We sell and support freight aircraft for operators who supply mountain huts, building sites and islands. We need a cargo transport quadcopter drone that travels in a van and is flown by a crew of two.

1. Payload: 35 kg with the full battery fitted, 50 kg with half of it left out.
2. Endurance: one hour of hover without cargo, on the full battery.
3. Mass: 64 kg ready to fly, without cargo.
4. Ready to fly, it stays within 3.5 x 3.5 m and 1.2 m high, blades turning.
5. For the van it packs into 1.25 x 1.0 x 1.25 m, with one hand tool at most.
6. Cargo rides in a closed space, loaded from the side with the aircraft on the ground. Cartons measure up to 450 x 380 x 240 mm and must be lashed down.
7. One person changes the batteries without tools. No single lift is over 17 kg.
8. It works outdoors from -20 to 45 °C, in dew and showers.
9. The motors must not start unless the aircraft is fully set up for flight.
10. The pilot needs a view that tilts from level to straight down, obstacle warning ahead and behind, height over ground, position and heading, and 15 km of control range.
11. Volume is 100 a year. The cost aim is 15,000 euros each, batteries included.
12. The maker is a small machining and sheet-metal shop. It can't lay up carbon, and its tooling money covers about eight simple moulds.

## Design

**What the hour and the payload ask of the rotors**

1. **Load cases.** My mass estimate is 71 kg plus 3 kg of harness, so 74 kg against the 64 kg asked. With 35 kg of cargo that makes 109 kg. One 15 kg pack out and 50 kg in gives 109 kg again, so one case covers both. Each rotor then lifts 109 x 9.81 / 4 = 267 N. I design each hub for 550 N, a thrust ratio of 2.06, of which the controllers' current limit leaves 1.97.

2. **Four large rotors.** A 1422 mm propeller sweeps 1.59 m², 6.35 m² in all. Rotor centres about 1640 mm apart across and 1670 mm along keep the discs apart and inside 3.5 m. Four coaxial pairs of 40-inch propellers would sweep half the area and need 1.4 times the induced power, so it would hover for much less time. The price is that this aircraft falls if one motor stops. It must get a self-triggering parachute that stops the rotors; nobody may be under it at any height, as 109 kg can kill even on the canopy.

3. **Direct drive.** Full thrust takes 33 N m at 2650 rpm. Torque follows thrust, so loaded hover takes 33 x 267 / 550 = 16 N m, against 18.5 N m lasting. A gearbox would add mass and wear for nothing. I buy stator and magnet ring, and turn the base, bell and shaft. The shaft runs in two 6003 bearings 35 mm apart. Vanes milled in the bell draw air past the controller and windings. The estimated rise of 80 K is to be tested.

4. **Folding blades.** At full speed each bought carbon blade pulls with about 0.26 kg x 277² x 0.27 m = 5.4 kN. Its 12 mm pin in a 10 mm long bronze bush sees 5,400 / 120 = 45 MPa.

**Getting three metres into a van**

5. **Arms fold sideways.** Folded down, they would hit the ground: the front joints stand 729 mm up and the rotor axis lies 740 mm out. Detachable arms would need heavy power connectors at each joint. So the front arms swing back 122° and the rear arms forward 130°. The hinge pins lean 7°, and the rear joints sit 134 mm above the front ones. The front arms sink and the rear ones rise as they fold, so they pass each other.

6. **Hinge and latch.** Full thrust bends the joint with 550 x 0.74 = 407 N m. The joint face bears at its upper edge. A 12 mm steel pin holds 45 mm below that edge, at its far bush, with 5.5 kN. A hook on the other side holds 32 mm below it with 5 kN: 5.5 x 45 + 5 x 32 = 407 N m. An M6 screw in the hook, at 5 N m, would clamp with about 5 / (0.2 x 0.006) = 4.2 kN. That covers hover but not the hook's 5 kN at full thrust, where the joint could begin to open. So the lock screw is an M8, and its 10 N m clamp with 10 / (0.2 x 0.008) = 6.25 kN. The hook's bar, 30 mm wide and 6.3 mm thick, lies 8.4 mm beside that pull and sees 6,250 x 8.4 / 198 + 6,250 / 189 = 298 MPa, where 7075 yields at about 480. The latch's 6 mm pin, evenly loaded over 30 mm, would see 6,250 x 30 / 8 / 21.2 = 1,105 MPa, too much for a plain dowel: a thicker, hardened one must be worked out. Hook, pin and joint still need a proof load. Disc springs give about 18 N m of friction, or 24 N by hand at the motor, to keep a folded arm in place.

7. **Arm tube.** I buy 42 x 38 mm carbon tube. At the socket's end it sees 550 x 645 / 2,400 mm³ = 148 MPa, which becomes the supplier's proof load. A sample must also hold 1.5 times that, 222 MPa, as aircraft structures do. Aluminium of that size would add 0.8 kg over four arms.

8. **Leads through the hinge.** The pin stands 38 mm to the side, so the leads pass straight through the joint in a conduit. Folding draws out 38 mm x 130° in radians = 86 mm. The leads are wound round a shock cord in the tube, which gives this length and takes it back.

**A frame that the shop can make**

9. **Two nodes on two beams.** Each node is a box of two 2 mm decks, two milled forks and two bulkheads. The rear node is the front one turned over, so one fork and two deck shapes serve the whole aircraft. Beams of 12 x 56 mm 7075, milled to a truss, carry the twist between the nodes.

10. **Aluminium decks.** All four weigh about 1.7 kg. Carbon plate would save 0.7 kg of an overweight of 10 kg. The cost aim settles it for laser-cut 6061.

11. **Batteries in the middle.** The packs sit 142 mm ahead of and behind the centre, between the beams. With one out, the balance shifts by 15 x 142 / 109 = 20 mm loaded and 36 mm empty, which the rotors trim. Quarter-turn catches with index plungers hold both packs.

**Cargo under the rotors**

12. **Box.** A single moulding has no seams to leak. Rotomoulded polyethylene, 2.5 mm thick, weighs about 3.6 kg and needs one simple tool. The doorway is 500 x 270 mm. Four lashing eyes share the floor bolts.

13. **Skids.** Each is one bent 25 x 2 mm aluminium tube, arched to carry the box on two bearers. Hanging the box from the frame would send its weight down through the legs at every landing.

**Power and senses**

14. **Current.** Loaded hover needs about 13.9 kW, or 203 A at 68.4 V. I add the electronics and a margin, and reckon with 210 A. Front and rear trunks of 35 mm² each carry half, 3 A/mm². Copper bars between the bays join the packs.

15. **Interlock.** Each arm has two reed sensors, one for the closed joint and one for the hook. Each battery catch has one under the housing's lid, which faces a magnet in the closed catch. All ten must agree before the motors start.

16. **Sensors.** These are bought: radars ahead, behind and in the radome, a satellite receiver with two antennas, and a 20 km radio. The height radar sits on the rear crossbar, where it sees past the box. The 70 g camera asks under 0.07 x 9.81 x 0.016 = 0.011 N m of its tilt servo, which gives 0.1 N m.

**Making 100 a year**

- Milled 7075: beams, forks, sockets, latches, hubs. Pockets have corner radii for the cutter.
- Laser and brake: decks, bays, cross member, door. Bends end clear of corners.
- Moulds, seven in all: hood, chin, tail, pod shell, arm collar, lens and box. All but the box have drafted walls.
- Nylon powder printing: small covers, lead guides, radome. No tools.
- Bought: blades, tubes, motor sets, controllers, packs, radars.

**Putting it together**

- Build both nodes with their boards, then bolt them to the beams.
- Add cross member, bus bars, bays, skids and sensors.
- Build each arm on the bench. Pass its lugs through the fork's open bore, close the clamp round the leads, then pin the arm.
- Land the leads; fit covers, propellers, box and packs.
- For service, the access covers open the terminals, and the lead clamps come out from the joint face with the arm folded.

**Check against the brief**

1. Payload: met for the motors in hover, 16 of 18.5 N m. These would lift 109 x 18.5 / 16 = 126 kg, so a parachute too, but the currents must be reckoned again with it. With one pack out, the heavier end asks 16 x (1 + 20 / 834) = 16.4 N m; how far off the middle cargo may then be lashed is to be worked out. The thin box floor under 50 kg is to be tested. On one pack, its 25 mm² leads carry 210 A, or 8.4 A/mm², and their heating is to be tested. Full power would draw about 620 A, 155 A a motor, against the plug's 600 A for 10 s. So each speed controller is set to 145 A, 580 A in all. Thrust follows power to the 2/3, so this leaves 0.96 of it, a ratio of 1.97.
2. One hour: missed. At an assumed overall efficiency of 0.64, 74 kg needs 7.75 kW, and 6.29 kWh lasts 49 minutes, 39 with a fifth in reserve. At 64 kg it would just last the hour, with the packs run flat. With the parachute and a reserve, the packs must hold well over 7.75 kWh in the same 30 kg, at a higher price. Whether packs beyond 7,750 / 30 = 258 Wh/kg also give 210 A singly, and 580 A for 10 s, for the 50 kg flight, is to be asked of their makers.
3. 64 kg: missed, about 74 kg estimated. I traded mass for aluminium and a moulded box. The parachute adds to it. Carbon decks and no box would save only 0.7 + 3.6 = 4.3 kg: will the buyer accept the mass?
4. Flying size: met before the parachute, about 3.1 x 3.1 x 1.02 m with the blades turning. A place for it must still be found, under 1.2 m and clear of packs and antennas.
5. Packed size: about 1.10 x 0.85 x 1.10 m from the layout, to be tested. One key is needed, 4 mm.
6. Cartons: met; the 500 x 270 mm doorway passes their 450 x 240 mm, and for their 380 mm the nuts under the eyes leave 430 mm between them.
7. Batteries: met, 15 kg each, no tools.
8. Weather and temperature: to be tested.
9. Start interlock: missed in part. The sensors see closed joints, hooks and battery catches; lock screws and the door are checked by eye. Both must get sensors in the start circuit, and the parachute's arming must be in it too. Whether a sensor can tell a tight lock screw from a loose one is to be tried, and the door's lead needs a way from the box to the frame. That a catch's sensor stays open until the plunger has dropped is to be tested.
10. View, warning and range: view missed in part. In hover the nose stands 5° high, so a tilt of 90° on the frame would stop short of straight down; the camera turns 0 to 95° and reaches it. But the front radar then hides all that lies more than about 4° behind the middle of the view. A place for radar or camera that clears it has to be worked out. The rest is to be tested in flight.
11. Cost: not costed. The repeated nodes, aluminium decks and printed small parts serve it; the parachute and the denser packs work against it.
12. Maker: met, seven moulds and no carbon lay-up.

The model below doesn't have the parachute, the denser packs, the stronger latch pins, the sensors for lock screws and door, or the clear view past the radar; all of them, the open tests and the buyer's answer on the mass hold up its release.

design.py (build123d, millimetres) builds the pieces and their assembly, and ends with product, the parts list, where each made piece names the folder of its shop programs. Its other words: bodies: what moves as one, the first standing still; joins: how the copies of a body hold; joints: a tree, each at 0 in the pose drawn; stops: copies that meet at the end of a range; couples: gears, screws, belts and cables; springs: their two ends; cables: drawn only; order: each copy with the way it comes from, and how far; show: about six seconds of the product at work; carries: the load of its use; yearly: how many are made in a year; spec: the ratings, loads, sizes and flows of such a product; drives: what moves each axis; tools: tool points with their payload; balances: it walks, flies, swims or balances. Part 1 of 6:

FILE: design.py
"""Heavy-lift cargo quadcopter: four folding arms, 56 inch propellers, two batteries and a cargo box. The nose points to -y."""
import math
from functools import cache

from build123d import *


# ---- Airframe: two like nodes on two sloping beams; the rear node is the front one turned over
ROOT_X, ROOT_Y = 215, 413  # middle of an arm's joint face
MID_Z, ROOT_STEP = 796, 67  # the front roots lie this much under the beams' middle, the rear roots over it
NODE_PITCH = 7  # nose up, so that the folded arms pass each other
ARM_SWEEP, ARM_FOLDS = 35, {1: 122, -1: 130}  # the front arms stop short of the rear legs; the rear ones swing into their rests
FORK_H, DECK_T = 64, 2
DECK_IN, DECK_OUT = FORK_H / 2, FORK_H / 2 + DECK_T
BEAM_X, BEAM_W, BEAM_H, BEAM_SLOPE = 152, 12, 56, 5.5
BEAM_CHORD, BEAM_WEB, BEAM_POST, BEAM_WINDOW_R = 6, 4, 14, 4.5
BEAM_SEAT = 60  # where the seat begins, behind the roots
BEAM_BOLTS = [(BEAM_X, y) for y in (72, 110, 148)]  # in the node's plan
BEAM_TAP, BEAM_HOLE_D = 24, 20
FORK_SCREWS = [(192, 42), (153, 14), (201, 0)]
FORK_TAP, FORK_HOLES = 15, {9: [(-9, -25)], 10: [(-34, -24), (-25, 30)]}  # lightening holes
DECK_EDGE = [(95, -78), (180, -36), (210, -3), (208, 45), (168, 85), (164, 160)]
COVER_FRONT, COVER_TIP, COVER_BACK = (120, -25), (75, -62), (120, 135)  # cover screws in the node's plan
BULKHEAD_Y, BULKHEAD_X, BULKHEAD_L, BULKHEAD_T = (6, 152), (-140, -84, -28, 28, 84, 140), 290, 10  # they reach to the forks' bosses, so that the decks don't bend between them
BULKHEAD_WEB, BULKHEAD_CHORD, BULKHEAD_BOSS, BULKHEAD_TAP, BULKHEAD_HOLE_X = 1.5, 4, (12, 16), 11.5, 54
ACCESS, ACCESS_LAP, ACCESS_T, ACCESS_SCREWS = (-66, 66, 22, 84), 3.5, 2.5, [(-75, 38), (-75, 72), (75, 55)]  # over the terminals
GROMMET_HOLE, DRIVER_HOLE = 22, 8
SIDE_COVER_L, SIDE_COVER_T, SIDE_COVER_RISE, SIDE_COVER_GAP = 476, 1, 21, 12  # it stands off the beam, over the leads
REST_Y, SIDE_SCREW_Y, SIDE_SPACER_D = 124, 17, 10  # a post in each half of a beam takes two screws
REST_T, REST_EYE, REST_FOOT, REST_JAW = 16, 47.5, (21, 48), 5  # a folded rear arm lies in its eye
REST_BACK, REST_TIPS = [(192, 886), (208, 918)], (264, 280)  # the corners of its back, and the ends of its upper and lower jaw

# ---- Arm hinge and latch
TUBE_D, TUBE_BORE, GLUE_GAP = 42, 38, 0.1
TUBE_START, TUBE_L = 10, 692
PIN_Y, PIN_D, PIN_PLAY = 38, 12, 0.03
PIN_HEAD_D, PIN_HEAD_H, PIN_FLATS, PIN_COLLAR, PIN_THREAD = 20, 4, 17, 9.5, 15.5
EAR_BORE, HINGE_SLEEVE_L, HINGE_SHIM_T, HINGE_WASHER_T = 16, 12, 0.5, 4  # the shim is chosen to squeeze the disc springs by 0.4
HINGE_DISC, HINGE_DISCS = (25, 12.2, 1.5, 1.65), 2  # nested disc springs: outside, bore, thickness, height as fitted
EAR_R, EAR_IN, LUG_R, LUG_HALF = 12, 22, 13, 20.4
BUSH_OD, BUSH_L, BUSH_FLANGE_D, BUSH_FLANGE_T = 14, 14, 20, 1.5
SLEEVE_TOP = -LUG_HALF - BUSH_FLANGE_T
DISC_Z = SLEEVE_TOP - HINGE_SLEEVE_L - HINGE_SHIM_T - HINGE_DISC[3]
DISC_FOOT = DISC_Z - (HINGE_DISCS - 1) * HINGE_DISC[2]
FORK_SIDE, FORK_FACE_T, FORK_FILLET, FORK_BOSS_D, FORK_RIB = 32, 18, 6.5, 13, 4.5
FORK_GAP_Y, FORK_GAP_DEPTH, FORK_STOP_Y = 20, 14.5, 53
SOCKET_D, SOCKET_FLANGE, SOCKET_CONE, SLEEVE_D, SOCKET_L = 64, 18, 58, 49, 95
LUG_HEELS = {end: (FORK_GAP_DEPTH + SOCKET_FLANGE * math.cos(math.radians(fold))) / math.sin(math.radians(fold)) for end, fold in ARM_FOLDS.items()}  # meets the fork when the arm is folded
COLLAR, COLLAR_WALL, COLLAR_LUG_X, COLLAR_LUG_Y = [(1, 41), (50, 32), (62, 26)], 2, 24, 22  # along the arm, and radius; it is open on the hinge's side up to here
TUBE_SCREW_X, TUBE_SCREW_FLAT, TUBE_SCREW_SEAT = 30, 27.5, 11  # two screws back the glue; they end in the tube's wall, clear of the leads
LATCH_X, LATCH_Y, LATCH_H, LATCH_BAR, LATCH_HOOK, LATCH_LIFT = -24, -42, 30, 7, 6, 16
NIB_OVER, HOOK_SLACK, HOOK_RELIEF, HOOK_L = 5, 1, 3.2, 14  # the nib ends this far beyond the line through the latch's pivot
NIB_LEAD = 4  # its lead-in lifts the hook as the arm swings home
LATCH_PIN_D, LATCH_RUN, LATCH_TAIL, LATCH_PLAY = 6, 0.05, 30, 0.2
SPRING_ARM, SPRING_OD, SPRING_WIRE, SPRING_FREE = 22, 8, 1, 23
SPRING_SEAT_D, SPRING_IN_FORK, SPRING_IN_LATCH = 8.5, 7, 2
SPRING_L = -LATCH_Y - FORK_SIDE + SPRING_IN_FORK + SPRING_IN_LATCH
LOCK_M, LOCK_L, LOCK_DOG, LOCK_SEAT, LOCK_TURNS = 8, 16, (5.5, 4), (6, 2), 3  # the screw that lies sunk in the hook, its point, its seat in the nib, and the turns that free it
SENSOR_ARM, SENSOR_Z, SENSOR_D, SENSOR_L, MAGNET_T = 25.5, 8.5, 4, 16, 2  # a reed sensor in the fork faces a magnet in the latch's tail
ARM_SENSOR_AT, SENSOR_SINK = (-15, 12.5), 0.3  # a second one in the fork's joint face sees a magnet in the socket's

# ---- The leads' way over the hinge: a conduit, fixed in the fork, slides in the socket; in the tube they are wound round a shock cord, which draws them back
ARM_LEAD_D, SIGNAL_D, POWER_LANE, SIGNAL_LANE = 7.5, 4, (0, 3.8), (-4.3, 0)  # in the conduit
CONDUIT_D, CONDUIT_END, CONDUIT_SEAT, CONDUIT_RIB = 21.2, 100, 18, (18.5, 13, 1.2)  # NW 17 corrugated conduit; the rib in its groove: bore, depth and width
LEAD_BORE, LEAD_BUSH_D, LEAD_BUSH_L, LEAD_BUSH_BORE, LEAD_LIP_R = 26, 30, 7, 22.5, 12
LEAD_CLAMP_L, LEAD_SQUEEZE, CLAMP_EAR, CLAMP_EAR_Z, CLAMP_SEAT, CLAMP_TAP = 34, 0.4, (10, 3), 20, 6, 6.5  # an ear's width and thickness, its screw, and its seat under the joint face
CLAMP_PLAY = 0.4  # the leads press the halves apart by this, against the bore
LEAD_DRAW = PIN_Y * math.radians(1)  # what each degree of folding draws out of the tube
SPOOL_D, SPOOL_LEAD_R, SPOOL_ANGLES = TUBE_BORE - 0.6, 10.4, (60, -60, 180)  # slider and anchor have a notch for each lead
SLIDER_X, SLIDER_L, SLIDER_RIM, SLIDER_WAIST, ANCHOR_L, ANCHOR_FLANGE = 135, 24, 4, 28, 18, 2
CORD_D, CORD_STOP, CORD_SEAT, COIL_R, COIL_TURNS = 4, (7, 6), 8, 13, 5
ANCHOR_X = TUBE_START + TUBE_L - ANCHOR_L

# ---- Motor pod, about the motor's axis at the tube's height
POD_REACH, POD_BACK = 658, 82  # joint face to the middle of the clamps, and on to the motor
POD_ROLL, POD_LEVEL = 12, 4  # the motors lean forward, and stand level on the sloping arms
CLAMP_PITCH, CLAMP_T, CLAMP_W, CLAMP_BOLT_Y, CLAMP_GAP = 66, 14, 67, 28, 0.75
SADDLE_H, CAP_EAR, CAP_WALL, CAP_FLAT = 24, 17.2, 5, 25.5
MOUNT_Z0, MOUNT_Z1, MOUNT_R, MOUNT_TAIL, MOUNT_STEP, MOUNT_BORE = 26, 36, 57, -126, -38, 66
MOUNT_WINDOW, MOUNT_MOUTH = (-112, 22), (52, 36)  # the air's way: the window's end and half width, and radius and half angle of its mouth round the phase leads
MOTOR_SCREWS = [(x, y) for x in (-16, 16) for y in (-42, 42)]
SHELL_SCREWS, SHELL_TAP = [(x, y) for x in (-13, 13) for y in (-27.5, 27.5)], 8  # into the speed controller's underside
VENT_D, VENT_R = 16, 46  # through mount and motor base
VENTS = [(0, -VENT_R), (0, VENT_R)]
PHASE_VENTS, PHASE_D = [(VENT_R * math.cos(math.radians(a)), VENT_R * math.sin(math.radians(a))) for a in (-28, 0, 28)], 7.5  # three phase leads of 16 mm2
ESC_SIZE, ESC_Z0, ESC_Z1, ESC_PITCH, ESC_FLANGE, ESC_POST_D = 64, -28, 18, 54, 4, 9  # it hangs on posts, so that air passes over it
ESC_FINS, ESC_LEDGE = (56, 40, -36), (52.5, -4, 8)  # length, width and foot of the fins; radius, bottom and top of the phase sockets' ledge
ESC_SCREWS = [(x * ESC_PITCH / 2, y * ESC_PITCH / 2) for x in (-1, 1) for y in (-1, 1)]
POD_WALL, POD_TOP, LID_TOP = 2, 46, 51
POD_ROWS = [(-33, 5, 46, -126, 34.5), (6, 0, 63, -137, 38), (POD_TOP, 0, 64, -146, 39)]  # floor, top of the chamfer, rim: z, centre and radius of the round end, inner end, its half width
END_CAP_D, END_CAP_Z, END_CAP_ANGLE = 42, 9, 48  # a ringed boss tells the pods of the anticlockwise rotors from the others
POD_BAND, POD_RIB, MOTOR_GAP = (18, 0.5), (-112, -28, 25, 1.4), (-32, 2)  # the sunk band at the inner end: width and depth; a rib's ends, place and width; the rim drops round the motor: from where, and how far
POD_SLOTS, POD_SLOT = range(-104, -41, 10), (6, 40)
LID_LIP = (-138, -70, 4, 1.5)  # it lies inside the shell's rim: its ends, depth and thickness
RIM_NOTCH, RIM_NOTCH_ANGLES, LID_WINDOW = (2, 24), (90, -90), (-61, 18)  # the window: its middle and length
SHUT_OFF = 4  # the notches' sides lean, where the mould's halves meet
LAMP_X, LAMP_L, LAMP_W, LAMP_H, LAMP_PITCH = -127, 34, 62, 19, 42
LAMP_APRON = (49, 22)  # the lens reaches down over the tube
LAMP_SCREWS = [(LAMP_X + 7, y * LAMP_PITCH / 2) for y in (-1, 1)]
LAMP_BOARD = (27, 54, 1.6)

# ---- Motor: 36 slots, 42 poles, 45 rpm/V
MOTOR_D, BASE_TOP = 122, 44
STATOR_D, STATOR_BORE, STACK_Z0, STACK_Z1, COIL_END, SLOTS, POLES = 111, 70, 50, 90, 4.5, 36, 42
AIR_GAP, YOKE_BORE, RING_Z0, RING_Z1, BELL_TOP = 0.6, 118, 46, 93.5, 102
BEARING_D, BEARING_OD, BEARING_W, BEARING_SPLIT = 17, 35, 10, 22.8  # 6003
BEARING_Z, TOWER_TOP, TOWER_BORE = (41, 76), 86, 30  # the lower bearing is bonded in and takes the thrust; the upper one slides in its seat
JOURNAL_D, BEARING_SEAT_D, WAVE_SPRING = BEARING_D + 0.005, BEARING_OD + 0.02, (28, 34.5, 2)  # k5 and H7; the spring under the upper bearing: bore, outside, height as fitted
TOWER_SLOTS, FLANGE_SLOTS = (6, 13, 26.3, 25), (2, 18, 47.5, 98)  # air ways in the base: count, width, radius and angle from centre to centre
BELL_FLOOR, BELL_RIM, BELL_VANES, BELL_VANE_W, BELL_EYE_R, FAN_COVER_T = 96, 95, 12, 5, 25, 1  # the bell's spokes are the vanes of a fan
HUB_FOOT = BELL_TOP + FAN_COVER_T
SHAFT_SHOULDER_D, SHAFT_FLANGE_D, SHAFT_FLANGE_Z, PILOT_D, PILOT_TOP, SHAFT_TAP = 21, 44, 90, 14, 108, 20

# ---- Propeller, 56 x 20 inch
PROP_R, BLADE_PIVOT, BLADE_ROOT_D, BLADE_ROOT_T, BLADE_PIN_D, BLADE_FOLD = 711, 36, 38, 10, 12, 90
BLADE_Z, HUB_PLATE_T, HUB_CHAMFER, HUB_BLOCK = 116, 6, 2.5, (30, BLADE_ROOT_D)
THRUST_T, BLADE_BUSH_D, BLADE_PLAY, BLADE_DISC = 1.5, 16, 0.2, (25, 12.2, 0.9, 1.2)  # washers as wide as the root take its flapping moment
BLADE_WASHER_Z = BLADE_Z - BLADE_ROOT_T / 2 - THRUST_T, BLADE_Z + BLADE_ROOT_T / 2
BLADE_SHIM_T, BLADE_RUN = 0.3, 0.1  # the shim is peeled until the lower washer stands BLADE_PLAY off the hub's floor, on its disc spring
HUB_FLOOR, HUB_TOP, BLADE_DISC_Z = BLADE_WASHER_Z[0] - BLADE_PLAY, BLADE_WASHER_Z[1] + THRUST_T + BLADE_SHIM_T, BLADE_WASHER_Z[0] - BLADE_DISC[3]
BLADE_PIN_HEAD, BLADE_SPIGOT_D, BLADE_SPIGOT_L = (16, 2), 10, 3.5
BLADE_PIN_FREE, BLADE_PIN_TAP = 7, 14  # depths of the counterbore in which the pin's screw stands free, and of its thread
BLADE_PIN_Z = HUB_FOOT + BLADE_PIN_HEAD[1] + 0.2
HUB_SCREWS = [(x, y) for x in (-10, 10) for y in (-10, 10)]
BLADE_L, BLADE_RAKE = PROP_R - BLADE_PIVOT, 20  # the tip is cut back by this, from the leading edge to the trailing one
BLADE_ROWS = [(12, 16, -17, 0, 0, 8), (40, 18, -19, 2, 0, 9), (65, 22, -28, 8, -1.5, 10), (90, 28, -46, 16, -6, 10), (117, 33, -61, 19.5, -10, 10), (150, 36, -69, 20, -12, 10), (195, 36, -70, 18.5, -12, 9),
              (260, 34, -66, 16.5, -11.5, 8), (350, 30, -61, 14.5, -11, 6.5), (450, 26, -54, 13, -10.5, 5), (560, 21, -46, 11.5, -10, 3.5), (BLADE_L, 16, -38, 10.5, -10, 2.2)]  # from the pivot: leading edge, trailing edge, pitch, drop, thickness
PROP_HEADING = {1: -31, -1: -108}

# ---- Landing gear
SKID_D, SKID_WALL, SKID_BEND = 25, 2, 50
LEG_SPLAY = 13.5
FRONT_RAKE, FRONT_LEG, FRONT_TEE = 8.5, 470, 356
REAR_RAKE, REAR_LEG, REAR_TEE = 13.5, 600, 476
ARCH_X, ARCH_Z = 302, 97
SKID_RUN = [(311, -412, SKID_D / 2), (322, -288, SKID_D / 2), (ARCH_X, -178, ARCH_Z), (ARCH_X, 330, ARCH_Z), (350, 378, SKID_D / 2), (360, 520, SKID_D / 2)]
LEG_SOCKET, LEG_SOCKET_H, LEG_FLANGE, LEG_FLANGE_T, LEG_PITCH = 34, 56, 62, 8, 50
LEG_BORE, LEG_DRAIN = SKID_D + 0.2, 16
LEG_STUB, LEG_BOLT = 74, 26  # from the deck to the first bend and to the cross bolt
CROSSBAR_D, CROSSBAR_WALL, CROSSBAR_GAP = 20, 1.5, 17
TEE_D, TEE_H, TEE_BRANCH, TEE_BOLT_X, TEE_FLAT = 33, 42, 54, 38, 14.5
BEARER_Y, BEARER_W, BEARER_H, BEARER_WALL, BEARER_L, SADDLE_WASHER_T = (-140, 285), 30, 15, 1.5, 630, 3

# ---- Cargo box
BOX_W, BOX_L, BOX_Z0, BOX_Z1, BOX_CHAMFER, BOX_WALL = 570, 636, 126, 516, 20, 2.5
BOX_RIBS, BOX_RIB_W, BOX_RIB_H, BOX_RIB_L = (-165, -55, 55, 165), 44, 14, 540
BOX_CROWN, BOX_CROWN_IN = 5, 140  # the roof sheds rain
DOOR_L, DOOR_H, DOOR_T, DOOR_LAND, DOOR_LIP, DOOR_RISE = 532, 302, 1, 16, 12, 8  # on the aircraft's right side, hinged at the bottom
SEAL_W, SEAL_FREE, SEAL_T, DOOR_OPEN = 10, 5, 3.5, 122.3  # the foam, free and squeezed; open, the door lies on the ground
DOOR_HINGE_X, DOOR_HINGE, DOOR_RIVET_X = 190, (40, 1.5, 22, 36), 11  # width, thickness, and reach of the fixed and the moving leaf
DOOR_LATCH_D, DOOR_LATCH_IN, DOOR_LATCH_PITCH, DOOR_CAM = 24, 16, 38, 25
BOX_BOLT_X, BOX_NUT_HOLE, BOX_DRAINS, BOX_DRAIN_D = 225, 8, [(0, -230), (0, 230)], 6  # each floor bolt carries a lashing eye

# ---- Battery bays and the bus between them
BAY_Y, BAY_L, BAY_Z0, BAY_Z1, BAY_T, BAY_BEND = 142, 200, 612, 835, 1.2, 3
BAY_HALF = BEAM_X - BEAM_W / 2
BAY_SLOT, BAY_SLOT_Y, BAY_SLOT_Z = (38, 56), 37, (673, 757)
BAY_SCREW_Y, BAY_RIVET_Y, BAY_RIVET_Z = 72, 88, (636, 684, 732)
BAY_WALL_Z, BAY_WALL_FLANGE, BAY_WALL_SLOT_X = (617, 805), 20, (-102, -51, 0, 51, 102)
PACK = (275, 194, 260)
PAD, PAD_X, GUIDE, GUIDE_Z = (20, 170, 3), 124, (12, 180, BAY_HALF - BAY_T - PACK[0] / 2 - 1), 730  # the foam is squeezed from 4
PACK_TOP = BAY_Z0 + BAY_T + PAD[2] + PACK[2]
PLUG_AT, PLUG = (106, 68), (28, 24, 40)
LOOPS = {-1: [(30, 928, 52), (68, 960, 24), (108, 968, 0), (172, 960, -14), (206, 946, -45)],  # each pack's lead, from the housing to its plug: way along, height and slope
         1: [(12, 922, 66), (52, 972, 36), (110, 1000, 13), (158, 1003, -8), (206, 972, -60)]}
PLUG_NOSE, PLUG_LEVER, PLUG_LEVER_SWING, PLUG_BARB = (32, 20, 46), (10, 13, 1.6, 22), 3.6, 0.9  # the latch lever: width, inner face, thickness, top
PLUG_KEY_W, PLUG_PIVOT = 14, (12.8, -26)  # the two cheeks that carry the lever are the plug's key
CONTACT_D, CONTACT_SINK, CONTACT_TOWER, ENABLE_PIN = 8, 5, 11.2, 4  # pins and sockets both lie sunk
CONTACT_TIP, CONTACT_STEM = 5, (4, 6)  # an insulating tip on each pin keeps a finger off it while the other pack makes it live
PACK_GRIP, PACK_BAR = (72, 110, 44), (20, 12)  # a hand grip, sunk in the lid over the centre of mass
CROSS_Z, CROSS_W, CROSS_T, CROSS_TAB, CROSS_LIP, CROSS_SCREW_Y, CROSS_SCREW_Z = 780, 78, 2, 30, 22, 20, 798
CROSS_TOP = CROSS_Z + CROSS_T
HOUSING_L, HOUSING_W, LEAD_X, LEAD_D = 254, 76, 40, 18
HOUSING_SCREWS = [(x, y) for x in (-117, 117) for y in (-28.5, 28.5)]
BUS_Y, BUS_W, BUS_T, BUS_END_X, INSULATOR_H = 17, 18, 4, 66, 20
BUS_Z = CROSS_TOP + INSULATOR_H
POST_D, CATCHES, CATCH_L, CATCH_W, CATCH_T = 14, [(-114, 0), (114, 0)], 116, 30, 12
CATCH_RECESS, CATCH_WELL = (41, 16), (21, 5)  # half length and width of a pack's recess; diameter and depth of the well for the catch's spring
HOUSING_TOP = PACK_TOP - CATCH_T
CATCH_DISC, CATCH_PEG = (20, 10.2, 0.5, 0.8), (5, 12, 135)  # the stop peg: diameter, radius, angle
CATCH_SENSOR_AT, CATCH_SENSOR_Z = (0, -24), HOUSING_TOP - 1.5 - SENSOR_L  # a reed sensor under the housing's lid faces a magnet in the closed catch
PLUNGER_R, PLUNGER_D, PLUNGER_PIN, PLUNGER_LIFT = 24, 12, 5, 5

# ---- Covers: corner points of the facets, +x side
SHELL_WALL, COVER_WALL, CHIN_Z, SEAM_Z, SEAM_GAP = 2.5, 2, 660, 663, 0.3
DRAFT, WELL_DRAFT = math.tan(math.radians(1.5)), math.tan(math.radians(1.05))
BLEND, INSIDE_R = 6, 1.5  # of every crease, and of inside corners
NOSE_DRAW = 4.5  # hood and chin part along a line that leans forward by this
NOSE_PLAN = [(0, -565), (82, -565), (190, -472), (213, -420), (213, -394), (0, -394)]  # the chin's rim, on which the hood stands
NOSE_TOP, NOSE_CHEEK, NOSE_RIDGE, NOSE_FLANK = (80, -570, 770), (187, -477, 757), (88, -470, 833), (210, -428, 780)
NOSE_ROOF_Y, NOSE_ROOF_Z, NOSE_ROOF_R = -340, 861, 336  # an arc falls from the level roof to the nose
NOSE_SHOULDER, NOSE_BACK = [(92, NOSE_ROOF_Z), (159, 827), NOSE_FLANK[::2]], -249.5
HOOD_RIM = [(-424, 774), (-312, 772), (-276, 796), (-262, 820)]  # in side view: over the arm, and up over the beam and its leads
HOOD_APRON = 141  # between the beams the back wall stands on the deck: its half width
HOOD_PANEL, HOOD_PANEL_Y = (50, 44, 1.5), -392
COLLAR_GAP, LATCH_ROOM = 1.5, (-71, -63)  # round an arm's collar; ahead of the lifted latch, and at the seam under it
BELLY_Z, BELLY_IN, BELLY_SIDE, JOWL = 632, 30, 130, (0.4, 10)  # the cheek runs down to a point: its share of the way back, and its drop
CAMERA_WINDOW = (52, 60, 722)  # half its width at the top and below the belly, and its top
RADOME_Y, RADOME_D, RADOME_Z0, RADOME_STEP, RADOME_Z1 = -502, 74, 843, 7, 914
TAIL_FRONT, TAIL_BACK, TAIL_HALF = 246, 526, 200
TAIL_CROWN, TAIL_ROOF_R, TAIL_FALL = (0, 310, 960), 650, 3  # the roof is arched across, and falls to the back
TAIL_ROOF, TAIL_CORNER, TAIL_HIP = [(440, 950), (TAIL_BACK, 908)], [(TAIL_HALF, 508), (95, TAIL_BACK)], [(TAIL_HALF, 376, 925), (TAIL_HALF, 470, 909), (90, 450, 946)]
TAIL_BROW, TAIL_EAVE = [(251, 928), (284, 956)], [(150, 251, 928), (TAIL_HALF, 254, 904), (165, 292, 942)]  # the front leans back, and its corners are bevelled
TAIL_MOUTH, TAIL_SILL = (74, 940, 124, 899), 874  # air for the rear node: half width and top of the middle opening, and of the wide one under it
TAIL_ARCH = [(276, 840), (294, 914), (486, 900), (496, 830)]  # over each arm, in side view
ANTENNA_X, ANTENNA_Y, ANTENNA_Z0, ANTENNA_Z1, ANTENNA_TOP = 156, 345, 951, 963, 1010
ANTENNA_BASE_D, ANTENNA_D = 56, 41
WELL_D, WELL_BORE, WELL_FLOOR = 12, 8.5, 3
NOSE_WELL, HOOD_BOSS_D, NOSE_INSERT = (14, 10), 10.5, (6, 10)  # four long screws draw chin and hood onto the decks

# ---- Sensors and avionics
CAMERA_Y, CAMERA_Z, CAMERA = -546, 690, (88, 32, 40)
CHEEK_X, CHEEK_T, BRACKET_Y, BRACKET_T = 45, 5, -504, 4
BRACKET_SCREWS = [(x, -62) for x in (-30, 30)]
RADAR, RADAR_Z, RADAR_PITCH, RADAR_PLUG = (92, 104, 22), 607, (50, 30), 36
RADAR_BRACKET, RADAR_BRACKET_T, RADAR_DROP = (84, 12, 28, 80), 3, 56  # width, foot ahead of and behind its screws, height
UNIT_PITCH, UNIT_BACK, UNIT_FRONT = (50, 30), 118, -29  # boxed units on the decks
BOARD_Y, BOARD, BOARD_PITCH, BOARD_STANDOFF = 55, (160, 84, 2), (148, 72), 14
TERMINAL_X, TERMINAL_Y, TERMINAL_BAR, TERMINAL_HOLES = 44, 20, (108, 18, 2), (8.7, 11.5)  # the clinch nuts' holes in bar and board
HUB_AT, HUB_BOARD, HUB_PITCH, HUB_STANDOFF = (-25, 118), (154, 56, 1.6), (144, 46), 8
TRAY_Y, TRAY, TRAY_PITCH, DAMPER_H = -28, (130, 70, 1.5), (110, 50), 12
COMB_H, COMB_T, COMB_POST, COMB_GRIP, COMB_THROAT = 20, 4, 8, 0.2, 0.7  # combs over the plugs grip each lead; a throat is this share of the lead's size
WHIP_AT, WHIP_D, WHIP_L = (-100, -52), 12, 60  # a radio antenna hangs under each node
ALTIMETER_TILT, ALTIMETER_DROP, ALTIMETER_PLATE, ALTIMETER_SLEEVE = 5, 19, (64, 44, 3), (28, 30)  # on the rear crossbar; it looks straight down in hover
COMPASS_X, COMPASS, COMPASS_SCREWS = 85, (44, 14), [(0, -18), (0, 18)]  # beside the height radar, half a metre under the nearest power lead
ALTIMETER_LEAD_D, TIE_W, TIE_T, LEG_TIES, CROSSBAR_TIE = 4, 3.6, 1, (50, 230, 410), 170  # its lead is tied down the right rear leg
TRUNK_D, TRUNK_PITCH = 10.2, 10.3  # a 35 mm2 trunk lead in its braided sleeve, and a pair's spacing
TRUNK_FACE = (BEAM_W + TRUNK_D) / 2 + 0.2  # tied to the left beam's outer face, it lies this far from the beam's middle

PITCH = {3: 0.5, 4: 0.7, 5: 0.8, 6: 1, 8: 1.25, 10: 1.5}
CLEAR = {3: 3.4, 4: 4.5, 5: 5.5, 6: 6.6, 8: 9, 10: 11}
SUNK_HEAD = {5: 11.2, 6: 13.44}  # ISO 10642
PRESS = 0.02  # of pins and bearings in their seats
CLINCH_HOLE, STANDOFF_HOLE = 5.4, {3: 4.2, 4: 7.1}
ON_FLOOR = (Align.CENTER, Align.CENTER, Align.MIN)
CUT = Mode.SUBTRACT


# ---------------------------------------------------------------- Frames
def point(frame, x=0, y=0, z=0):
    return (frame * Pos(x, y, z)).position


def way(frame, x=0, y=0, z=1):
    return point(frame, x, y, z) - point(frame)


def grid(pitch, x=0, y=0):
    return [(x + i * pitch[0] / 2, y + j * pitch[1] / 2) for i in (-1, 1) for j in (-1, 1)]


def both(*spots):
    return [(s * x, y) for x, y in spots for s in (1, -1)]


def middle(a, b):
    return (a[0] + b[0]) / 2, (a[1] + b[1]) / 2


def heading(a, b):
    return math.degrees(math.atan2(b[1] - a[1], b[0] - a[0]))


OVER = Rot(180, 0, 0)
FRONT = Pos(0, -ROOT_Y, MID_Z - ROOT_STEP) * Rot(-NODE_PITCH, 0, 0)  # a node's +z looks at the beams, its +y at the bays
REAR = Pos(0, 0, MID_Z) * OVER * Pos(0, 0, -MID_Z) * FRONT
NODES = [FRONT, REAR]
ROOT = Pos(ROOT_X, 0, 0) * Rot(0, 0, -ARM_SWEEP)  # x along the arm, y toward the hinge pin
BEAM = Pos(0, 0, MID_Z) * Rot(BEAM_SLOPE, 0, 0) * Location(Plane.YZ)
CORNERS = [(1, 1), (-1, 1), (1, -1), (-1, -1)]  # side (+x is the aircraft's left) and end (1 front, -1 rear)
HINGES = [NODES[end < 0] * Rot(0, 180 * (side < 0), 0) * ROOT for side, end in CORNERS]
UPRIGHT = [Rot(180 * (side != end), 0, 0) for side, end in CORNERS]
CLAMPS = [h * u * Pos(POD_REACH, 0, 0) * Rot(side * POD_ROLL, 0, 0) for h, u, (side, end) in zip(HINGES, UPRIGHT, CORNERS)]
PODS = [c * Rot(0, end * POD_LEVEL, 0) * Pos(POD_BACK, 0, 0) for c, (side, end) in zip(CLAMPS, CORNERS)]
SPINS = [-side * end for side, end in CORNERS]  # 1 anticlockwise from above
PARKED = [PROP_HEADING[spin] - heading((0, 0), tuple(way(pod, 1, 0, 0))) for pod, spin in zip(PODS, SPINS)]
ROTORS = [pod * Rot(0, 0, angle) for pod, angle in zip(PODS, PARKED)]


def in_fork(spots):
    return [tuple(point(ROOT.inverse(), x, y))[:2] for x, y in spots]


def in_beam(place):
    return tuple(point(BEAM.inverse(), 0, place.Y, place.Z))[:2]


def on_beam(y):
    return Vector(0, y, MID_Z + y * math.tan(math.radians(BEAM_SLOPE)))


def leg_socket_frame(side, end):
    """On the deck, +z down the leg, x through the two screws."""
    a, b = [(side * x, y) for x, y in ((BEAM_BOLTS[0], FORK_SCREWS[0]) if end > 0 else FORK_SCREWS[1:])]
    return NODES[end < 0] * Pos(*middle(a, b), -end * DECK_OUT) * Rot(0, 0, heading(a, b)) * Rot(180 * (end > 0), 0, 0)


def leg(end):
    """The upper bend of a leg on +x, and the way down from it."""
    splay, rake = math.radians(LEG_SPLAY), math.radians(FRONT_RAKE if end > 0 else REAR_RAKE)
    return point(leg_socket_frame(1, end), z=LEG_STUB), Vector(math.sin(splay), -end * math.cos(splay) * math.sin(rake), -math.cos(splay) * math.cos(rake))


def tee_frame(side, end):
    """Where a crossbar meets a leg: x along the bar, y up the leg."""
    top, down = leg(end)
    at = top + down * (FRONT_TEE if end > 0 else REAR_TEE)
    inward = Vector(-side, 0, 0)
    return Location(Plane((side * at.X, at.Y, at.Z), inward, inward.cross(Vector(0, -down.Y, -down.Z))))


def skid_corners(side):
    (front, front_down), (rear, rear_down) = leg(1), leg(-1)
    spots = [point(leg_socket_frame(1, 1), z=LEG_FLANGE_T), front, front + front_down * FRONT_LEG, *map(Vector, SKID_RUN),
             rear + rear_down * REAR_LEG, rear, point(leg_socket_frame(1, -1), z=LEG_FLANGE_T)]
    return [Vector(side * p.X, p.Y, p.Z) for p in spots]


def skid_holes(side):
    """Middle, direction and size of each cross hole."""
    return ([(point(f := leg_socket_frame(side, end), z=LEG_BOLT), way(f, 0, 1, 0), CLEAR[5]) for end in (1, -1)]
            + [(point(f := tee_frame(side, end)), way(f), CLEAR[4]) for end in (1, -1)]
            + [(Vector(side * ARCH_X, y, ARCH_Z), Vector(0, 0, 1), CLEAR[5]) for y in BEARER_Y])


# ---------------------------------------------------------------- Features
def rod(d, z0, z1, at=((0, 0),), on=Plane.XY, mode=Mode.ADD):
    with Locations(*[Location(on) * Pos(x, y, min(z0, z1)) for x, y in at]):
        Cylinder(d / 2, abs(z1 - z0), align=ON_FLOOR, mode=mode)


def bore(d, z0, z1, at=((0, 0),), on=Plane.XY):
    rod(d, z0, z1, at, on, CUT)


def tapped(m, mouth, depth, at=((0, 0),), on=Plane.XY):
    """A blind thread from mouth, depth along z, over its deeper core hole."""
    bore(m, mouth, mouth + depth, at, on)
    bore(round(m - PITCH[m], 1), mouth, mouth + depth + math.copysign(2.5 * PITCH[m], depth), at, on)


def lead_in(d, z, into, at=((0, 0),), on=Plane.XY, size=0.5):
    """Chamfers the mouth of a hole that runs from z toward into (1 or -1)."""
    with Locations(*[Location(on) * Pos(x, y, z) * Rot(180 * (into < 0), 0, 0) for x, y in at]):
        Cone(d / 2 + size, d / 2, size, align=ON_FLOOR, mode=CUT)


def slab(x0, x1, y0, y1, z0, z1, r=0, on=Plane.XY, mode=Mode.ADD):
    with BuildSketch(on.offset(min(z0, z1)), mode=Mode.PRIVATE) as plan:
        with Locations(((x0 + x1) / 2, (y0 + y1) / 2)):
            RectangleRounded(abs(x1 - x0), abs(y1 - y0), r) if r else Rectangle(abs(x1 - x0), abs(y1 - y0))
    extrude(plan.sketch, abs(z1 - z0), dir=on.z_dir, mode=mode)


def outline(spots, r=0, on=Plane.XY):
    """A polygon with its corners rounded."""
    turn = sum(a[0] * b[1] - a[1] * b[0] for a, b in zip(spots, [*spots[1:], spots[0]]))
    with BuildSketch(on, mode=Mode.PRIVATE) as plan:
        Polygon(*(spots if turn > 0 else spots[::-1]), align=None)
        if r:
            fillet(plan.vertices(), r)
    return plan.sketch


def arc_slot(w, r, start, sweep, z0, z1):
    with BuildSketch(Plane.XY.offset(z0), mode=Mode.PRIVATE) as plan:
        with BuildLine():
            arc = CenterArc((0, 0), r, start, sweep)
        SlotArc(arc, w)
    return extrude(plan.sketch, z1 - z0, dir=(0, 0, 1), mode=Mode.PRIVATE)


def quarter_slot(w, r, start, z0, z1):
    """A groove for a peg at radius r that turns through 90 degrees."""
    return arc_slot(w, r, start, 90, z0, z1)


def keyhole(d, at, angle, z0, z1, on=Plane.XY):
    """Snaps round a lead, which is pressed in from the side that angle points to."""
    side = Plane(Location(on) * Pos(*at) * Rot(0, 0, angle))
    bore(d - COMB_GRIP, z0, z1, on=side)
    slab(0, 12, -COMB_THROAT * d / 2, COMB_THROAT * d / 2, z0, z1, on=side, mode=CUT)


def polar(r, angle):
    return r * math.cos(math.radians(angle)), r * math.sin(math.radians(angle))


def turned(profile, mode=Mode.ADD):
    """Revolves (radius, z) points about z."""
    revolve(outline(profile, on=Plane.XZ), Axis.Z, mode=mode)


def inside_corners(plan):
    """The corners of a sketch where material lies on more than half of a small circle."""
    face, ring = plan.faces()[0], [Vector(0.2, 0, 0).rotate(Axis.Z, a + 3) for a in range(0, 360, 15)]
    return [v for v in plan.vertices() if sum(face.is_inside(Vector(v) + step) for step in ring) > 12]


def facets(planes, inward=0):
    """Trims the part to each plane and its mirror image; a plane is three corner points."""
    for corners in planes:
        for side in (1, -1):
            a, b, c = [Vector(side * x, y, z) for x, y, z in corners]
            normal = (b - a).cross(c - a).normalized()
            normal *= math.copysign(1, normal.dot(a - Vector(0, math.copysign(ROOT_Y, a.Y), MID_Z + math.copysign(ROOT_STEP, a.Y))))
            with Locations(Plane(a - normal * inward, z_dir=normal)):
                Box(1500, 1500, 400, align=ON_FLOOR, mode=CUT)
            if abs(normal.X) < 1e-6:
                break


def blend(wall):
    """Grows a body that is faceted BLEND under the skin out to the skin, or to a wall's depth under it, with its creases rounded."""
    offset(amount=BLEND - wall, kind=Kind.ARC)


def well_cones(d, z0, spots, deck=Pos()):
    return [deck * Pos(x, y, z0) * Solid.make_cone(d / 2, d / 2 + 150 * WELL_DRAFT, 150) for x, y in spots]


def wells(room, spots, deck=Pos()):
    """Screw wells that stand on a deck and reach up to the skin."""
    for cone in well_cones(WELL_D, 0, spots, deck):
        add(room & cone)
    add(well_cones(WELL_BORE, WELL_FLOOR, spots, deck), mode=CUT)
    bore(CLEAR[4], -1, WELL_FLOOR, spots, Plane(deck))


# ---------------------------------------------------------------- Covers
# Each cover is built in a frame whose z is the way that its mould opens; all that lies past its rim belongs to the core.
HOOD_AT = Pos(0, -ROOT_Y, MID_Z - ROOT_STEP) * Rot(NOSE_DRAW, 0, 0)
CHIN_AT, TAIL_DECK = HOOD_AT * Rot(0, 180, 0), REAR * Pos(0, 0, -DECK_OUT) * Rot(0, 180, 0)
NOSE_SKEW, DECK_SLOPE = math.tan(math.radians(NOSE_DRAW + NODE_PITCH)), math.tan(math.radians(NODE_PITCH))
HOOD_BOSSES, TAIL_WELLS = both(COVER_FRONT, COVER_TIP), both(COVER_TIP, COVER_BACK)
CHIN_WELLS = [(x, y + 2 * DECK_OUT * NOSE_SKEW) for x, y in HOOD_BOSSES]
HOOD_FEET = [FRONT * Pos(x, y, DECK_OUT) * Rot(NOSE_DRAW + NODE_PITCH, 0, 0) for x, y in HOOD_BOSSES]
CHIN_FEET = [FRONT * Pos(x, y, -DECK_OUT) * Rot(NOSE_DRAW + NODE_PITCH, 180, 0) for x, y in CHIN_WELLS]
RADOME_AT, ANTENNAS = Pos(0, RADOME_Y, RADOME_Z0), [Pos(x, y, ANTENNA_Z0) for x, y in both((ANTENNA_X, ANTENNA_Y))]
RADOME_SCREWS = [polar(30, a) for a in (90, 210, 330)]
ANTENNA_SCREWS = [(0, -20), (0, 20)]
SCANNER_SCREWS, SCANNER_LEAD_HOLE, HELIX_SCREWS = [(-15, 0), (15, 0)], 12, [(-7, 0), (7, 0)]
ROOF_CENTRE, COVER_REACH = (NOSE_ROOF_Y, NOSE_ROOF_Z - NOSE_ROOF_R), 400


def pads(body, frames, d, wall, depth, draw):
    """Round pads with a level top, blended into a body; each flares so that it draws along a line that leans by draw."""
    flare = math.tan(math.radians(abs(draw) / 2)) + WELL_DRAFT
    for frame in frames:
        with BuildPart(mode=Mode.PRIVATE) as pad:
            with Locations(frame * Rot(draw / 2, 0, 0) * Pos(0, 0, -depth)):
                Cone(d / 2 - wall + depth * flare, d / 2 - wall - 10 * flare, depth + 10, align=ON_FLOOR)
            with Locations(frame * Pos(0, 0, -wall * WELL_FLOOR / SHELL_WALL)):
                Box(2 * d, 2 * d, 20, align=ON_FLOOR, mode=CUT)
            if wall:
                fillet(pad.faces().sort_by(Axis.Z)[-1].edges(), INSIDE_R)
        joined = body + pad.part
        body = joined.fillet(INSIDE_R + wall, new_edges(body, pad.part, combined=joined))
    return body


def pad_holes(deck, frames, *sizes):
    for frame in frames:
        for d, spots in sizes:
            for x, y in spots:
                bore(d, -4, 4, on=Plane(point(deck.inverse() * frame, x, y, -WELL_FLOOR / 2)))


def past_rim(profile, r=0):
    """The room on the core's side of a rim that is drawn in side view."""
    return extrude(outline(profile, r, Plane.YZ), COVER_REACH, both=True, mode=Mode.PRIVATE)


def shell_of(body, frame, past):
    add(frame.inverse() * body(0))
    add(frame.inverse() * body(SHELL_WALL), mode=CUT)
    add(frame.inverse() * past, mode=CUT)


def nose_walls(lean):
    """Facets that rise from the seam along the draw: they lean in (1) on the hood, and out (-1) on the chin."""
    up, corners = way(HOOD_AT), [Vector(x, y, SEAM_Z) for x, y in NOSE_PLAN]
    return [(tuple(a), tuple(b), tuple(a + (up - (b - a).cross(up).normalized() * lean * DRAFT) * 100)) for a, b in zip(corners, corners[1:])]


def round_collars(up, ahead, behind):
    """Two rooms along the front arms, whose upper edge runs over (1) or under (-1) latch and collar; ahead and behind are further corners, in the joint face."""
    r, z = COLLAR[0][1] + COLLAR_GAP, up * (LATCH_H / 2 + COLLAR_GAP)
    with BuildSketch(Plane.YZ.offset(-30), mode=Mode.PRIVATE) as section:
        with BuildLine():
            Polyline((0, up * r), *behind, (ahead + 1.5 * (LATCH_ROOM[1] - LATCH_ROOM[0]), -120), (ahead, z), (-math.sqrt(r * r - z * z), z))
            RadiusArc((-math.sqrt(r * r - z * z), z), (0, up * r), up * r)
        make_face()
    left = HINGES[0] * extrude(section.sketch, 130, dir=(1, 0, 0), mode=Mode.PRIVATE)
    return [left, left.mirror(Plane.YZ)]


@cache
def hood_body(wall):
    y0, floor, lean = NOSE_TOP[1], SEAM_Z - 30, math.tan(math.radians(NOSE_DRAW)) + DRAFT
    deck_z = point(FRONT, 0, DECK_EDGE[-1][1], DECK_OUT).Z
    with BuildPart() as hood:
        with BuildSketch(Plane.YZ):
            with BuildLine():
                crown = CenterArc(ROOF_CENTRE, NOSE_ROOF_R - BLEND, 90, 48)
                Polyline(crown @ 0, (NOSE_BACK + 10, NOSE_ROOF_Z - BLEND), (NOSE_BACK + 10, floor), ((crown @ 1).X, floor), crown @ 1)
            make_face()
        extrude(amount=NOSE_FLANK[0] + 15, both=True)
        facets([*nose_walls(1)[:-1], (NOSE_TOP, NOSE_CHEEK, NOSE_RIDGE), (NOSE_CHEEK, NOSE_FLANK, (NOSE_SHOULDER[1][0] - 12, NOSE_FLANK[1] - 8, NOSE_SHOULDER[1][1])),
                ((0, NOSE_BACK, deck_z), (1, NOSE_BACK, deck_z), (0, NOSE_BACK - 100 * lean, deck_z + 100))], BLEND)
        facets([((a[0], y0, a[1]), (a[0], NOSE_BACK, a[1]), (b[0], NOSE_BACK, b[1])) for a, b in zip(NOSE_SHOULDER, NOSE_SHOULDER[1:])], BLEND)
        blend(wall)
        w, l, depth = HOOD_PANEL  # sunk in the roof, behind the radome
        lean = math.degrees(math.asin((NOSE_ROOF_Y - HOOD_PANEL_Y) / NOSE_ROOF_R))
        with BuildSketch(Plane(Pos(0, *ROOF_CENTRE) * Rot(lean, 0, 0)).offset(NOSE_ROOF_R - depth - wall)):
            RectangleRounded(w + 1.4 * wall, l + 1.4 * wall, 6 + 0.7 * wall)
        extrude(amount=depth + wall + 2, taper=-60, mode=CUT)
    return pads(hood.part, [RADOME_AT], RADOME_D + 1, wall, 62, NOSE_DRAW)


@cache
def camera_window():
    """The camera looks out of it, and the radar hangs through it."""
    top, low, brow = CAMERA_WINDOW
    return extrude(outline([(-low, BELLY_Z - 30), (low, BELLY_Z - 30), (top, brow), (-top, brow)], 12, Plane.XZ.offset(-BRACKET_Y)), 130, mode=Mode.PRIVATE)


@cache
def past_hood():
    """The rim runs along the seam, round the camera, closely over latches and collars, and up over the beams; between the beams an apron shuts the spray out."""
    (front, low), sill, half = HOOD_RIM[0], HOOD_RIM[-1][1], HOOD_APRON
    apron = extrude(outline([(-half, sill + 1), (half, sill + 1), (half - 6, 700), (6 - half, 700)], on=Plane.XZ.offset(140)), -NOSE_BACK - 120, dir=(0, -1, 0), mode=Mode.PRIVATE)
    apron &= FRONT * Pos(0, 0, DECK_OUT) * Box(2 * COVER_REACH, 2 * COVER_REACH, 200, align=ON_FLOOR, mode=Mode.PRIVATE)
    side_view = past_rim([(-700, SEAM_Z), (front - 10, SEAM_Z), *HOOD_RIM, (-150, sill), (-150, 500), (-700, 500)])
    return side_view - apron + camera_window() + round_collars(1, LATCH_ROOM[0], [(60, COLLAR[0][1] + COLLAR_GAP), (90, -120)])


def stand_on_deck(frame, columns, side):
    """Adds columns that end flat on the upper (1) or lower (-1) deck."""
    beyond = FRONT * Pos(0, 0, side * (DECK_OUT + 100)) * Box(2 * COVER_REACH, 2 * COVER_REACH, 200, mode=Mode.PRIVATE)
    add([frame.inverse() * (column & beyond) for column in columns])


def along_draw(feet, d, z0, z1, taper):
    return [foot * Pos(0, 0, z0) * Solid.make_cone(d / 2, d / 2 + (z1 - z0) * taper, z1 - z0) for foot in feet]

@cache
def make_nose_hood():
    d, length = NOSE_INSERT
    with BuildPart() as hood:
        shell_of(hood_body, HOOD_AT, past_hood())
        stand_on_deck(HOOD_AT, [hood_body(SHELL_WALL / 2) & cone for cone in along_draw(HOOD_FEET, HOOD_BOSS_D, -2, 120, WELL_DRAFT)], 1)
        for foot in HOOD_FEET:  # each boss is cored up to the roof
            add(HOOD_AT.inverse() * (hood_body(SHELL_WALL) & along_draw([foot], d, length + 1, 120, -0.7 * WELL_DRAFT)[0]), mode=CUT)
            bore(d, -2, length + 1, on=Plane(HOOD_AT.inverse() * foot))
        pad_holes(HOOD_AT, [RADOME_AT], (3.8, RADOME_SCREWS + SCANNER_SCREWS), (SCANNER_LEAD_HOLE, [(0, 0)]))
    return hood.part


@cache
def chin_body(wall):
    _, chin, cheek, side, back, _ = [Vector(x, y, CHIN_Z) for x, y in NOSE_PLAN]
    jowl = chin + (cheek - chin) * JOWL[0] - Vector(0, 0, JOWL[1])
    keel = (jowl.X - BELLY_IN * 0.75, jowl.Y + BELLY_IN * 0.75, BELLY_Z)
    with BuildPart() as pan:
        slab(-side.X - 10, side.X + 10, chin.Y - 20, back.Y + 20, BELLY_Z + BLEND, NOSE_TOP[2])
        facets([*nose_walls(-1), (chin, (0, chin.Y, CHIN_Z), (0, chin.Y + BELLY_IN, BELLY_Z)), (chin, jowl, keel), (jowl, cheek, keel), (cheek, side, (BELLY_SIDE, side.Y, BELLY_Z)),
                (side, back, (BELLY_SIDE, side.Y, BELLY_Z))], BLEND)
        blend(wall)
    return pan.part


@cache
def past_chin():
    """The rim: the seam, and a wing that rises under each latch and collar."""
    z = SEAM_Z - SEAM_GAP
    ahead = LATCH_ROOM[0] + SEAM_GAP + 1.5 * (LATCH_ROOM[1] - LATCH_ROOM[0]) * (LATCH_H + 2 * COLLAR_GAP) / (120 + LATCH_H / 2 + COLLAR_GAP)
    return past_rim([(-700, z), (-300, z), (-300, 950), (-700, 950)]) - round_collars(-1, ahead, [(22, -120)])


@cache
def radar_slot():
    half = RADAR[0] / 2 + 4
    with BuildPart(mode=Mode.PRIVATE) as slot:
        with BuildSketch(Plane(Pos(0, BRACKET_Y + BRACKET_T + 11, BELLY_Z) * Rot(NOSE_DRAW, 0, 0)).offset(-20)):
            with Locations((0, -65)):
                RectangleRounded(2 * half + 2, 130, 4)
        extrude(amount=70, taper=3.5)
    return slot.part


def chin_wells():
    return along_draw(CHIN_FEET, NOSE_WELL[1], WELL_FLOOR, 120, WELL_DRAFT)


@cache
def make_chin_cover():
    with BuildPart() as chin:
        shell_of(chin_body, CHIN_AT, past_chin())
        stand_on_deck(CHIN_AT, [chin_body(SHELL_WALL / 2) & cone for cone in along_draw(CHIN_FEET, NOSE_WELL[0], -2, 120, WELL_DRAFT)], -1)
        fillet(chin.edges(Select.NEW), INSIDE_R)
        add([CHIN_AT.inverse() * hollow for hollow in (*chin_wells(), radar_slot())], mode=CUT)
        for foot in CHIN_FEET:
            bore(CLEAR[5], -2, WELL_FLOOR, on=Plane(CHIN_AT.inverse() * foot))
    return chin.part


@cache
def tail_body(wall):
    (xc, yc), (xd, yd) = TAIL_CORNER
    (ye, ze), zd = TAIL_BROW[0], TAIL_ROOF[1][1]
    foot = (TAIL_FRONT - 2, ze - (ye - TAIL_FRONT + 2) / (DECK_SLOPE + DRAFT))
    with BuildPart() as tail:
        slab(-TAIL_HALF - 10, TAIL_HALF + 10, TAIL_FRONT - 30, TAIL_BACK - wall, MID_Z, TAIL_CROWN[2] + 20)
        rod(2 * (TAIL_ROOF_R - wall), -300, 300, [(0, -TAIL_ROOF_R)], Plane(Pos(TAIL_CROWN) * Rot(-TAIL_FALL, 0, 0) * Location(Plane.XZ)), Mode.INTERSECT)
        across = lambda a, b: ((0, *a), (1, *a), (0, *b))
        facets([across(*TAIL_ROOF), across(*TAIL_BROW), across(foot, (ye, ze)), TAIL_EAVE, TAIL_HIP, ((xc, yc, zd), (xd, yd, zd), (xd, yd, MID_Z)),
                ((TAIL_HALF, TAIL_FRONT, zd), (TAIL_HALF, TAIL_BACK, zd), (TAIL_HALF + 100 * DRAFT, TAIL_BACK, zd - 100))], wall)
        fillet([edge for edge in tail.edges() if edge.center().Z > MID_Z + 1], BLEND - wall)
    return pads(tail.part, ANTENNAS, ANTENNA_BASE_D + 1, wall, 30, -NODE_PITCH)


@cache
def past_tail():
    """The rim: a stepped mouth behind the battery, a swept arch over each arm, and the lower deck's underside."""
    (half, top, wide, brow), deck = TAIL_MOUTH, point(REAR, z=DECK_OUT)
    low = lambda y: (y, deck.Z - (y - deck.Y) * DECK_SLOPE)
    mouth = [(wide + 8, TAIL_SILL - 40), (wide, brow), (half + 8, brow), (half, top)]
    with BuildPart() as past:
        add(past_rim([(150, TAIL_SILL), (TAIL_FRONT + 5, TAIL_SILL), low(TAIL_FRONT + 40), low(650), (650, 700), (150, 700)]))
        add(past_rim([*TAIL_ARCH, (TAIL_ARCH[-1][0], 750), (TAIL_ARCH[0][0], 750)], 30) - Box(2 * TAIL_HALF - 60, 2000, 2000, mode=Mode.PRIVATE))
        extrude(outline([*mouth, *[(-x, z) for x, z in mouth[::-1]]], 4, Plane.XZ.offset(-TAIL_BROW[1][0] - 5)), 150)
    return past.part


@cache
def make_tail_cover():
    with BuildPart() as cover:
        shell_of(tail_body, TAIL_DECK, past_tail())
        wells(TAIL_DECK.inverse() * tail_body(SHELL_WALL / 2), TAIL_WELLS)
        pad_holes(TAIL_DECK, ANTENNAS, (3.8, ANTENNA_SCREWS + HELIX_SCREWS), (6, [(0, 0)]))
    return cover.part


@cache
def make_radome():
    r, h, w, step = RADOME_D / 2, RADOME_Z1 - RADOME_Z0, COVER_WALL, RADOME_STEP
    with BuildPart() as dome:
        turned([(r - w, 0), (r, 0), (r, step), (r - 0.5, step + 1), (r - 0.5, h), (0, h), (0, h - w), (r - w - 0.5, h - w), (r - w - 0.5, step + 1), (r - w, step)])
        fillet(dome.edges().group_by(Axis.Z)[-1], 3)
        rod(11, 0, 10, RADOME_SCREWS)
        bore(2.3, 0, 10, RADOME_SCREWS)
    return dome.part


@cache
def make_antenna_cap():
    foot, r, step, h, w = ANTENNA_BASE_D / 2, ANTENNA_D / 2, ANTENNA_Z1 - ANTENNA_Z0, ANTENNA_TOP - ANTENNA_Z0, COVER_WALL
    with BuildPart() as cap:
        turned([(foot - w, 0), (foot, 0), (foot - 3, step - 2), (r + 0.5, step), (r - 0.5, h), (0, h), (0, h - w), (r - 0.5 - w, h - w), (r + 0.5 - w, step - w), (foot - 3 - w, step - 2 - w)])
        fillet(cap.edges().group_by(Axis.Z)[-1], 4)
        rod(13, 0, 10, ANTENNA_SCREWS)
        bore(2.3, 0, 10, ANTENNA_SCREWS)
    return cap.part


# ---------------------------------------------------------------- Pod
def pod_plan(centre, r, end, half, corner=8):
    """A teardrop: round under the motor, narrowing toward the tube."""
    reach = math.hypot(centre - end, half)
    touch = math.pi - math.atan2(half, centre - end) - math.acos(r / reach)
    x, y = centre + r * math.cos(touch), r * math.sin(touch)
    with BuildSketch(mode=Mode.PRIVATE) as plan:
        with BuildLine():
            ThreePointArc((x, -y), (centre + r, 0), (x, y))
            Polyline((x, y), (end, half), (end, -half), (x, -y))
        make_face()
        fillet(plan.vertices().group_by(Axis.X)[0], corner)
    return plan.sketch


@cache
def pod_body(wall):
    """An upright band over one straight chamfer."""
    (band, sunk), (x0, x1, y, w), floor = POD_BAND, POD_RIB, POD_ROWS[0][0]

    def skin(less):
        plans = [Pos(0, 0, z + wall * (k == 0)) * pod_plan(c, r - wall * slant, end + wall * inner, half - wall * inner - less, 8 - wall)
                 for k, ((z, c, r, end, half), (slant, inner)) in enumerate(zip(POD_ROWS, ((0.75, 0.85), (1.05, 1), (1, 1))))]
        body = loft(plans, ruled=True, mode=Mode.PRIVATE)
        return body.fillet(INSIDE_R + POD_WALL - wall, body.faces().sort_by(Axis.Z)[0].edges())

    if wall:
        return skin(0)
    step = [(POD_ROWS[0][3] + band - 4, floor + 5), (POD_ROWS[-1][3] + band, POD_TOP + 1)]
    with BuildPart() as pod:
        add(skin(0))
        add(extrude(outline([*step, (-200, POD_TOP + 1), (-200, floor - 1), (step[0][0] + 1, floor - 1)], on=Plane.XZ), 100, both=True, mode=Mode.PRIVATE) - Pos(-0.01, 0, -0.01) * skin(sunk), mode=CUT)
        with BuildSketch(Plane.XY.offset(floor)):  # two ribs guard the air slots
            with Locations(*[((x0 + x1) / 2, side * y) for side in (1, -1)]):
                SlotOverall(x1 - x0, w)
        extrude(amount=ESC_FINS[2] - floor, taper=1.5)
    return pod.part


@cache
def tube_slot():
    """The shell goes over the tube from below."""
    half = TUBE_D / 2 + 1
    return extrude(outline([(-half, -half - 3), (half, -half - 3), (half + 7, 100), (-half - 7, 100)], half - 1, Plane.YZ.offset(-170)), 52, mode=Mode.PRIVATE)


@cache
def rim_notches():
    w, depth = RIM_NOTCH
    with BuildPart() as notches:
        with BuildSketch(Plane.XY.offset(POD_TOP - depth)):
            with Locations(*[Rot(0, 0, angle) * Pos(62.5, 0) for angle in RIM_NOTCH_ANGLES]):
                Rectangle(15, w)
        extrude(amount=depth + 2, taper=-SHUT_OFF)
        x, drop = MOTOR_GAP
        extrude(outline([(x, POD_TOP + 2), (x + drop + 2, POD_TOP - drop), (100, POD_TOP - drop), (100, POD_TOP + 2)], on=Plane.XZ), 100, both=True)
    return notches.part
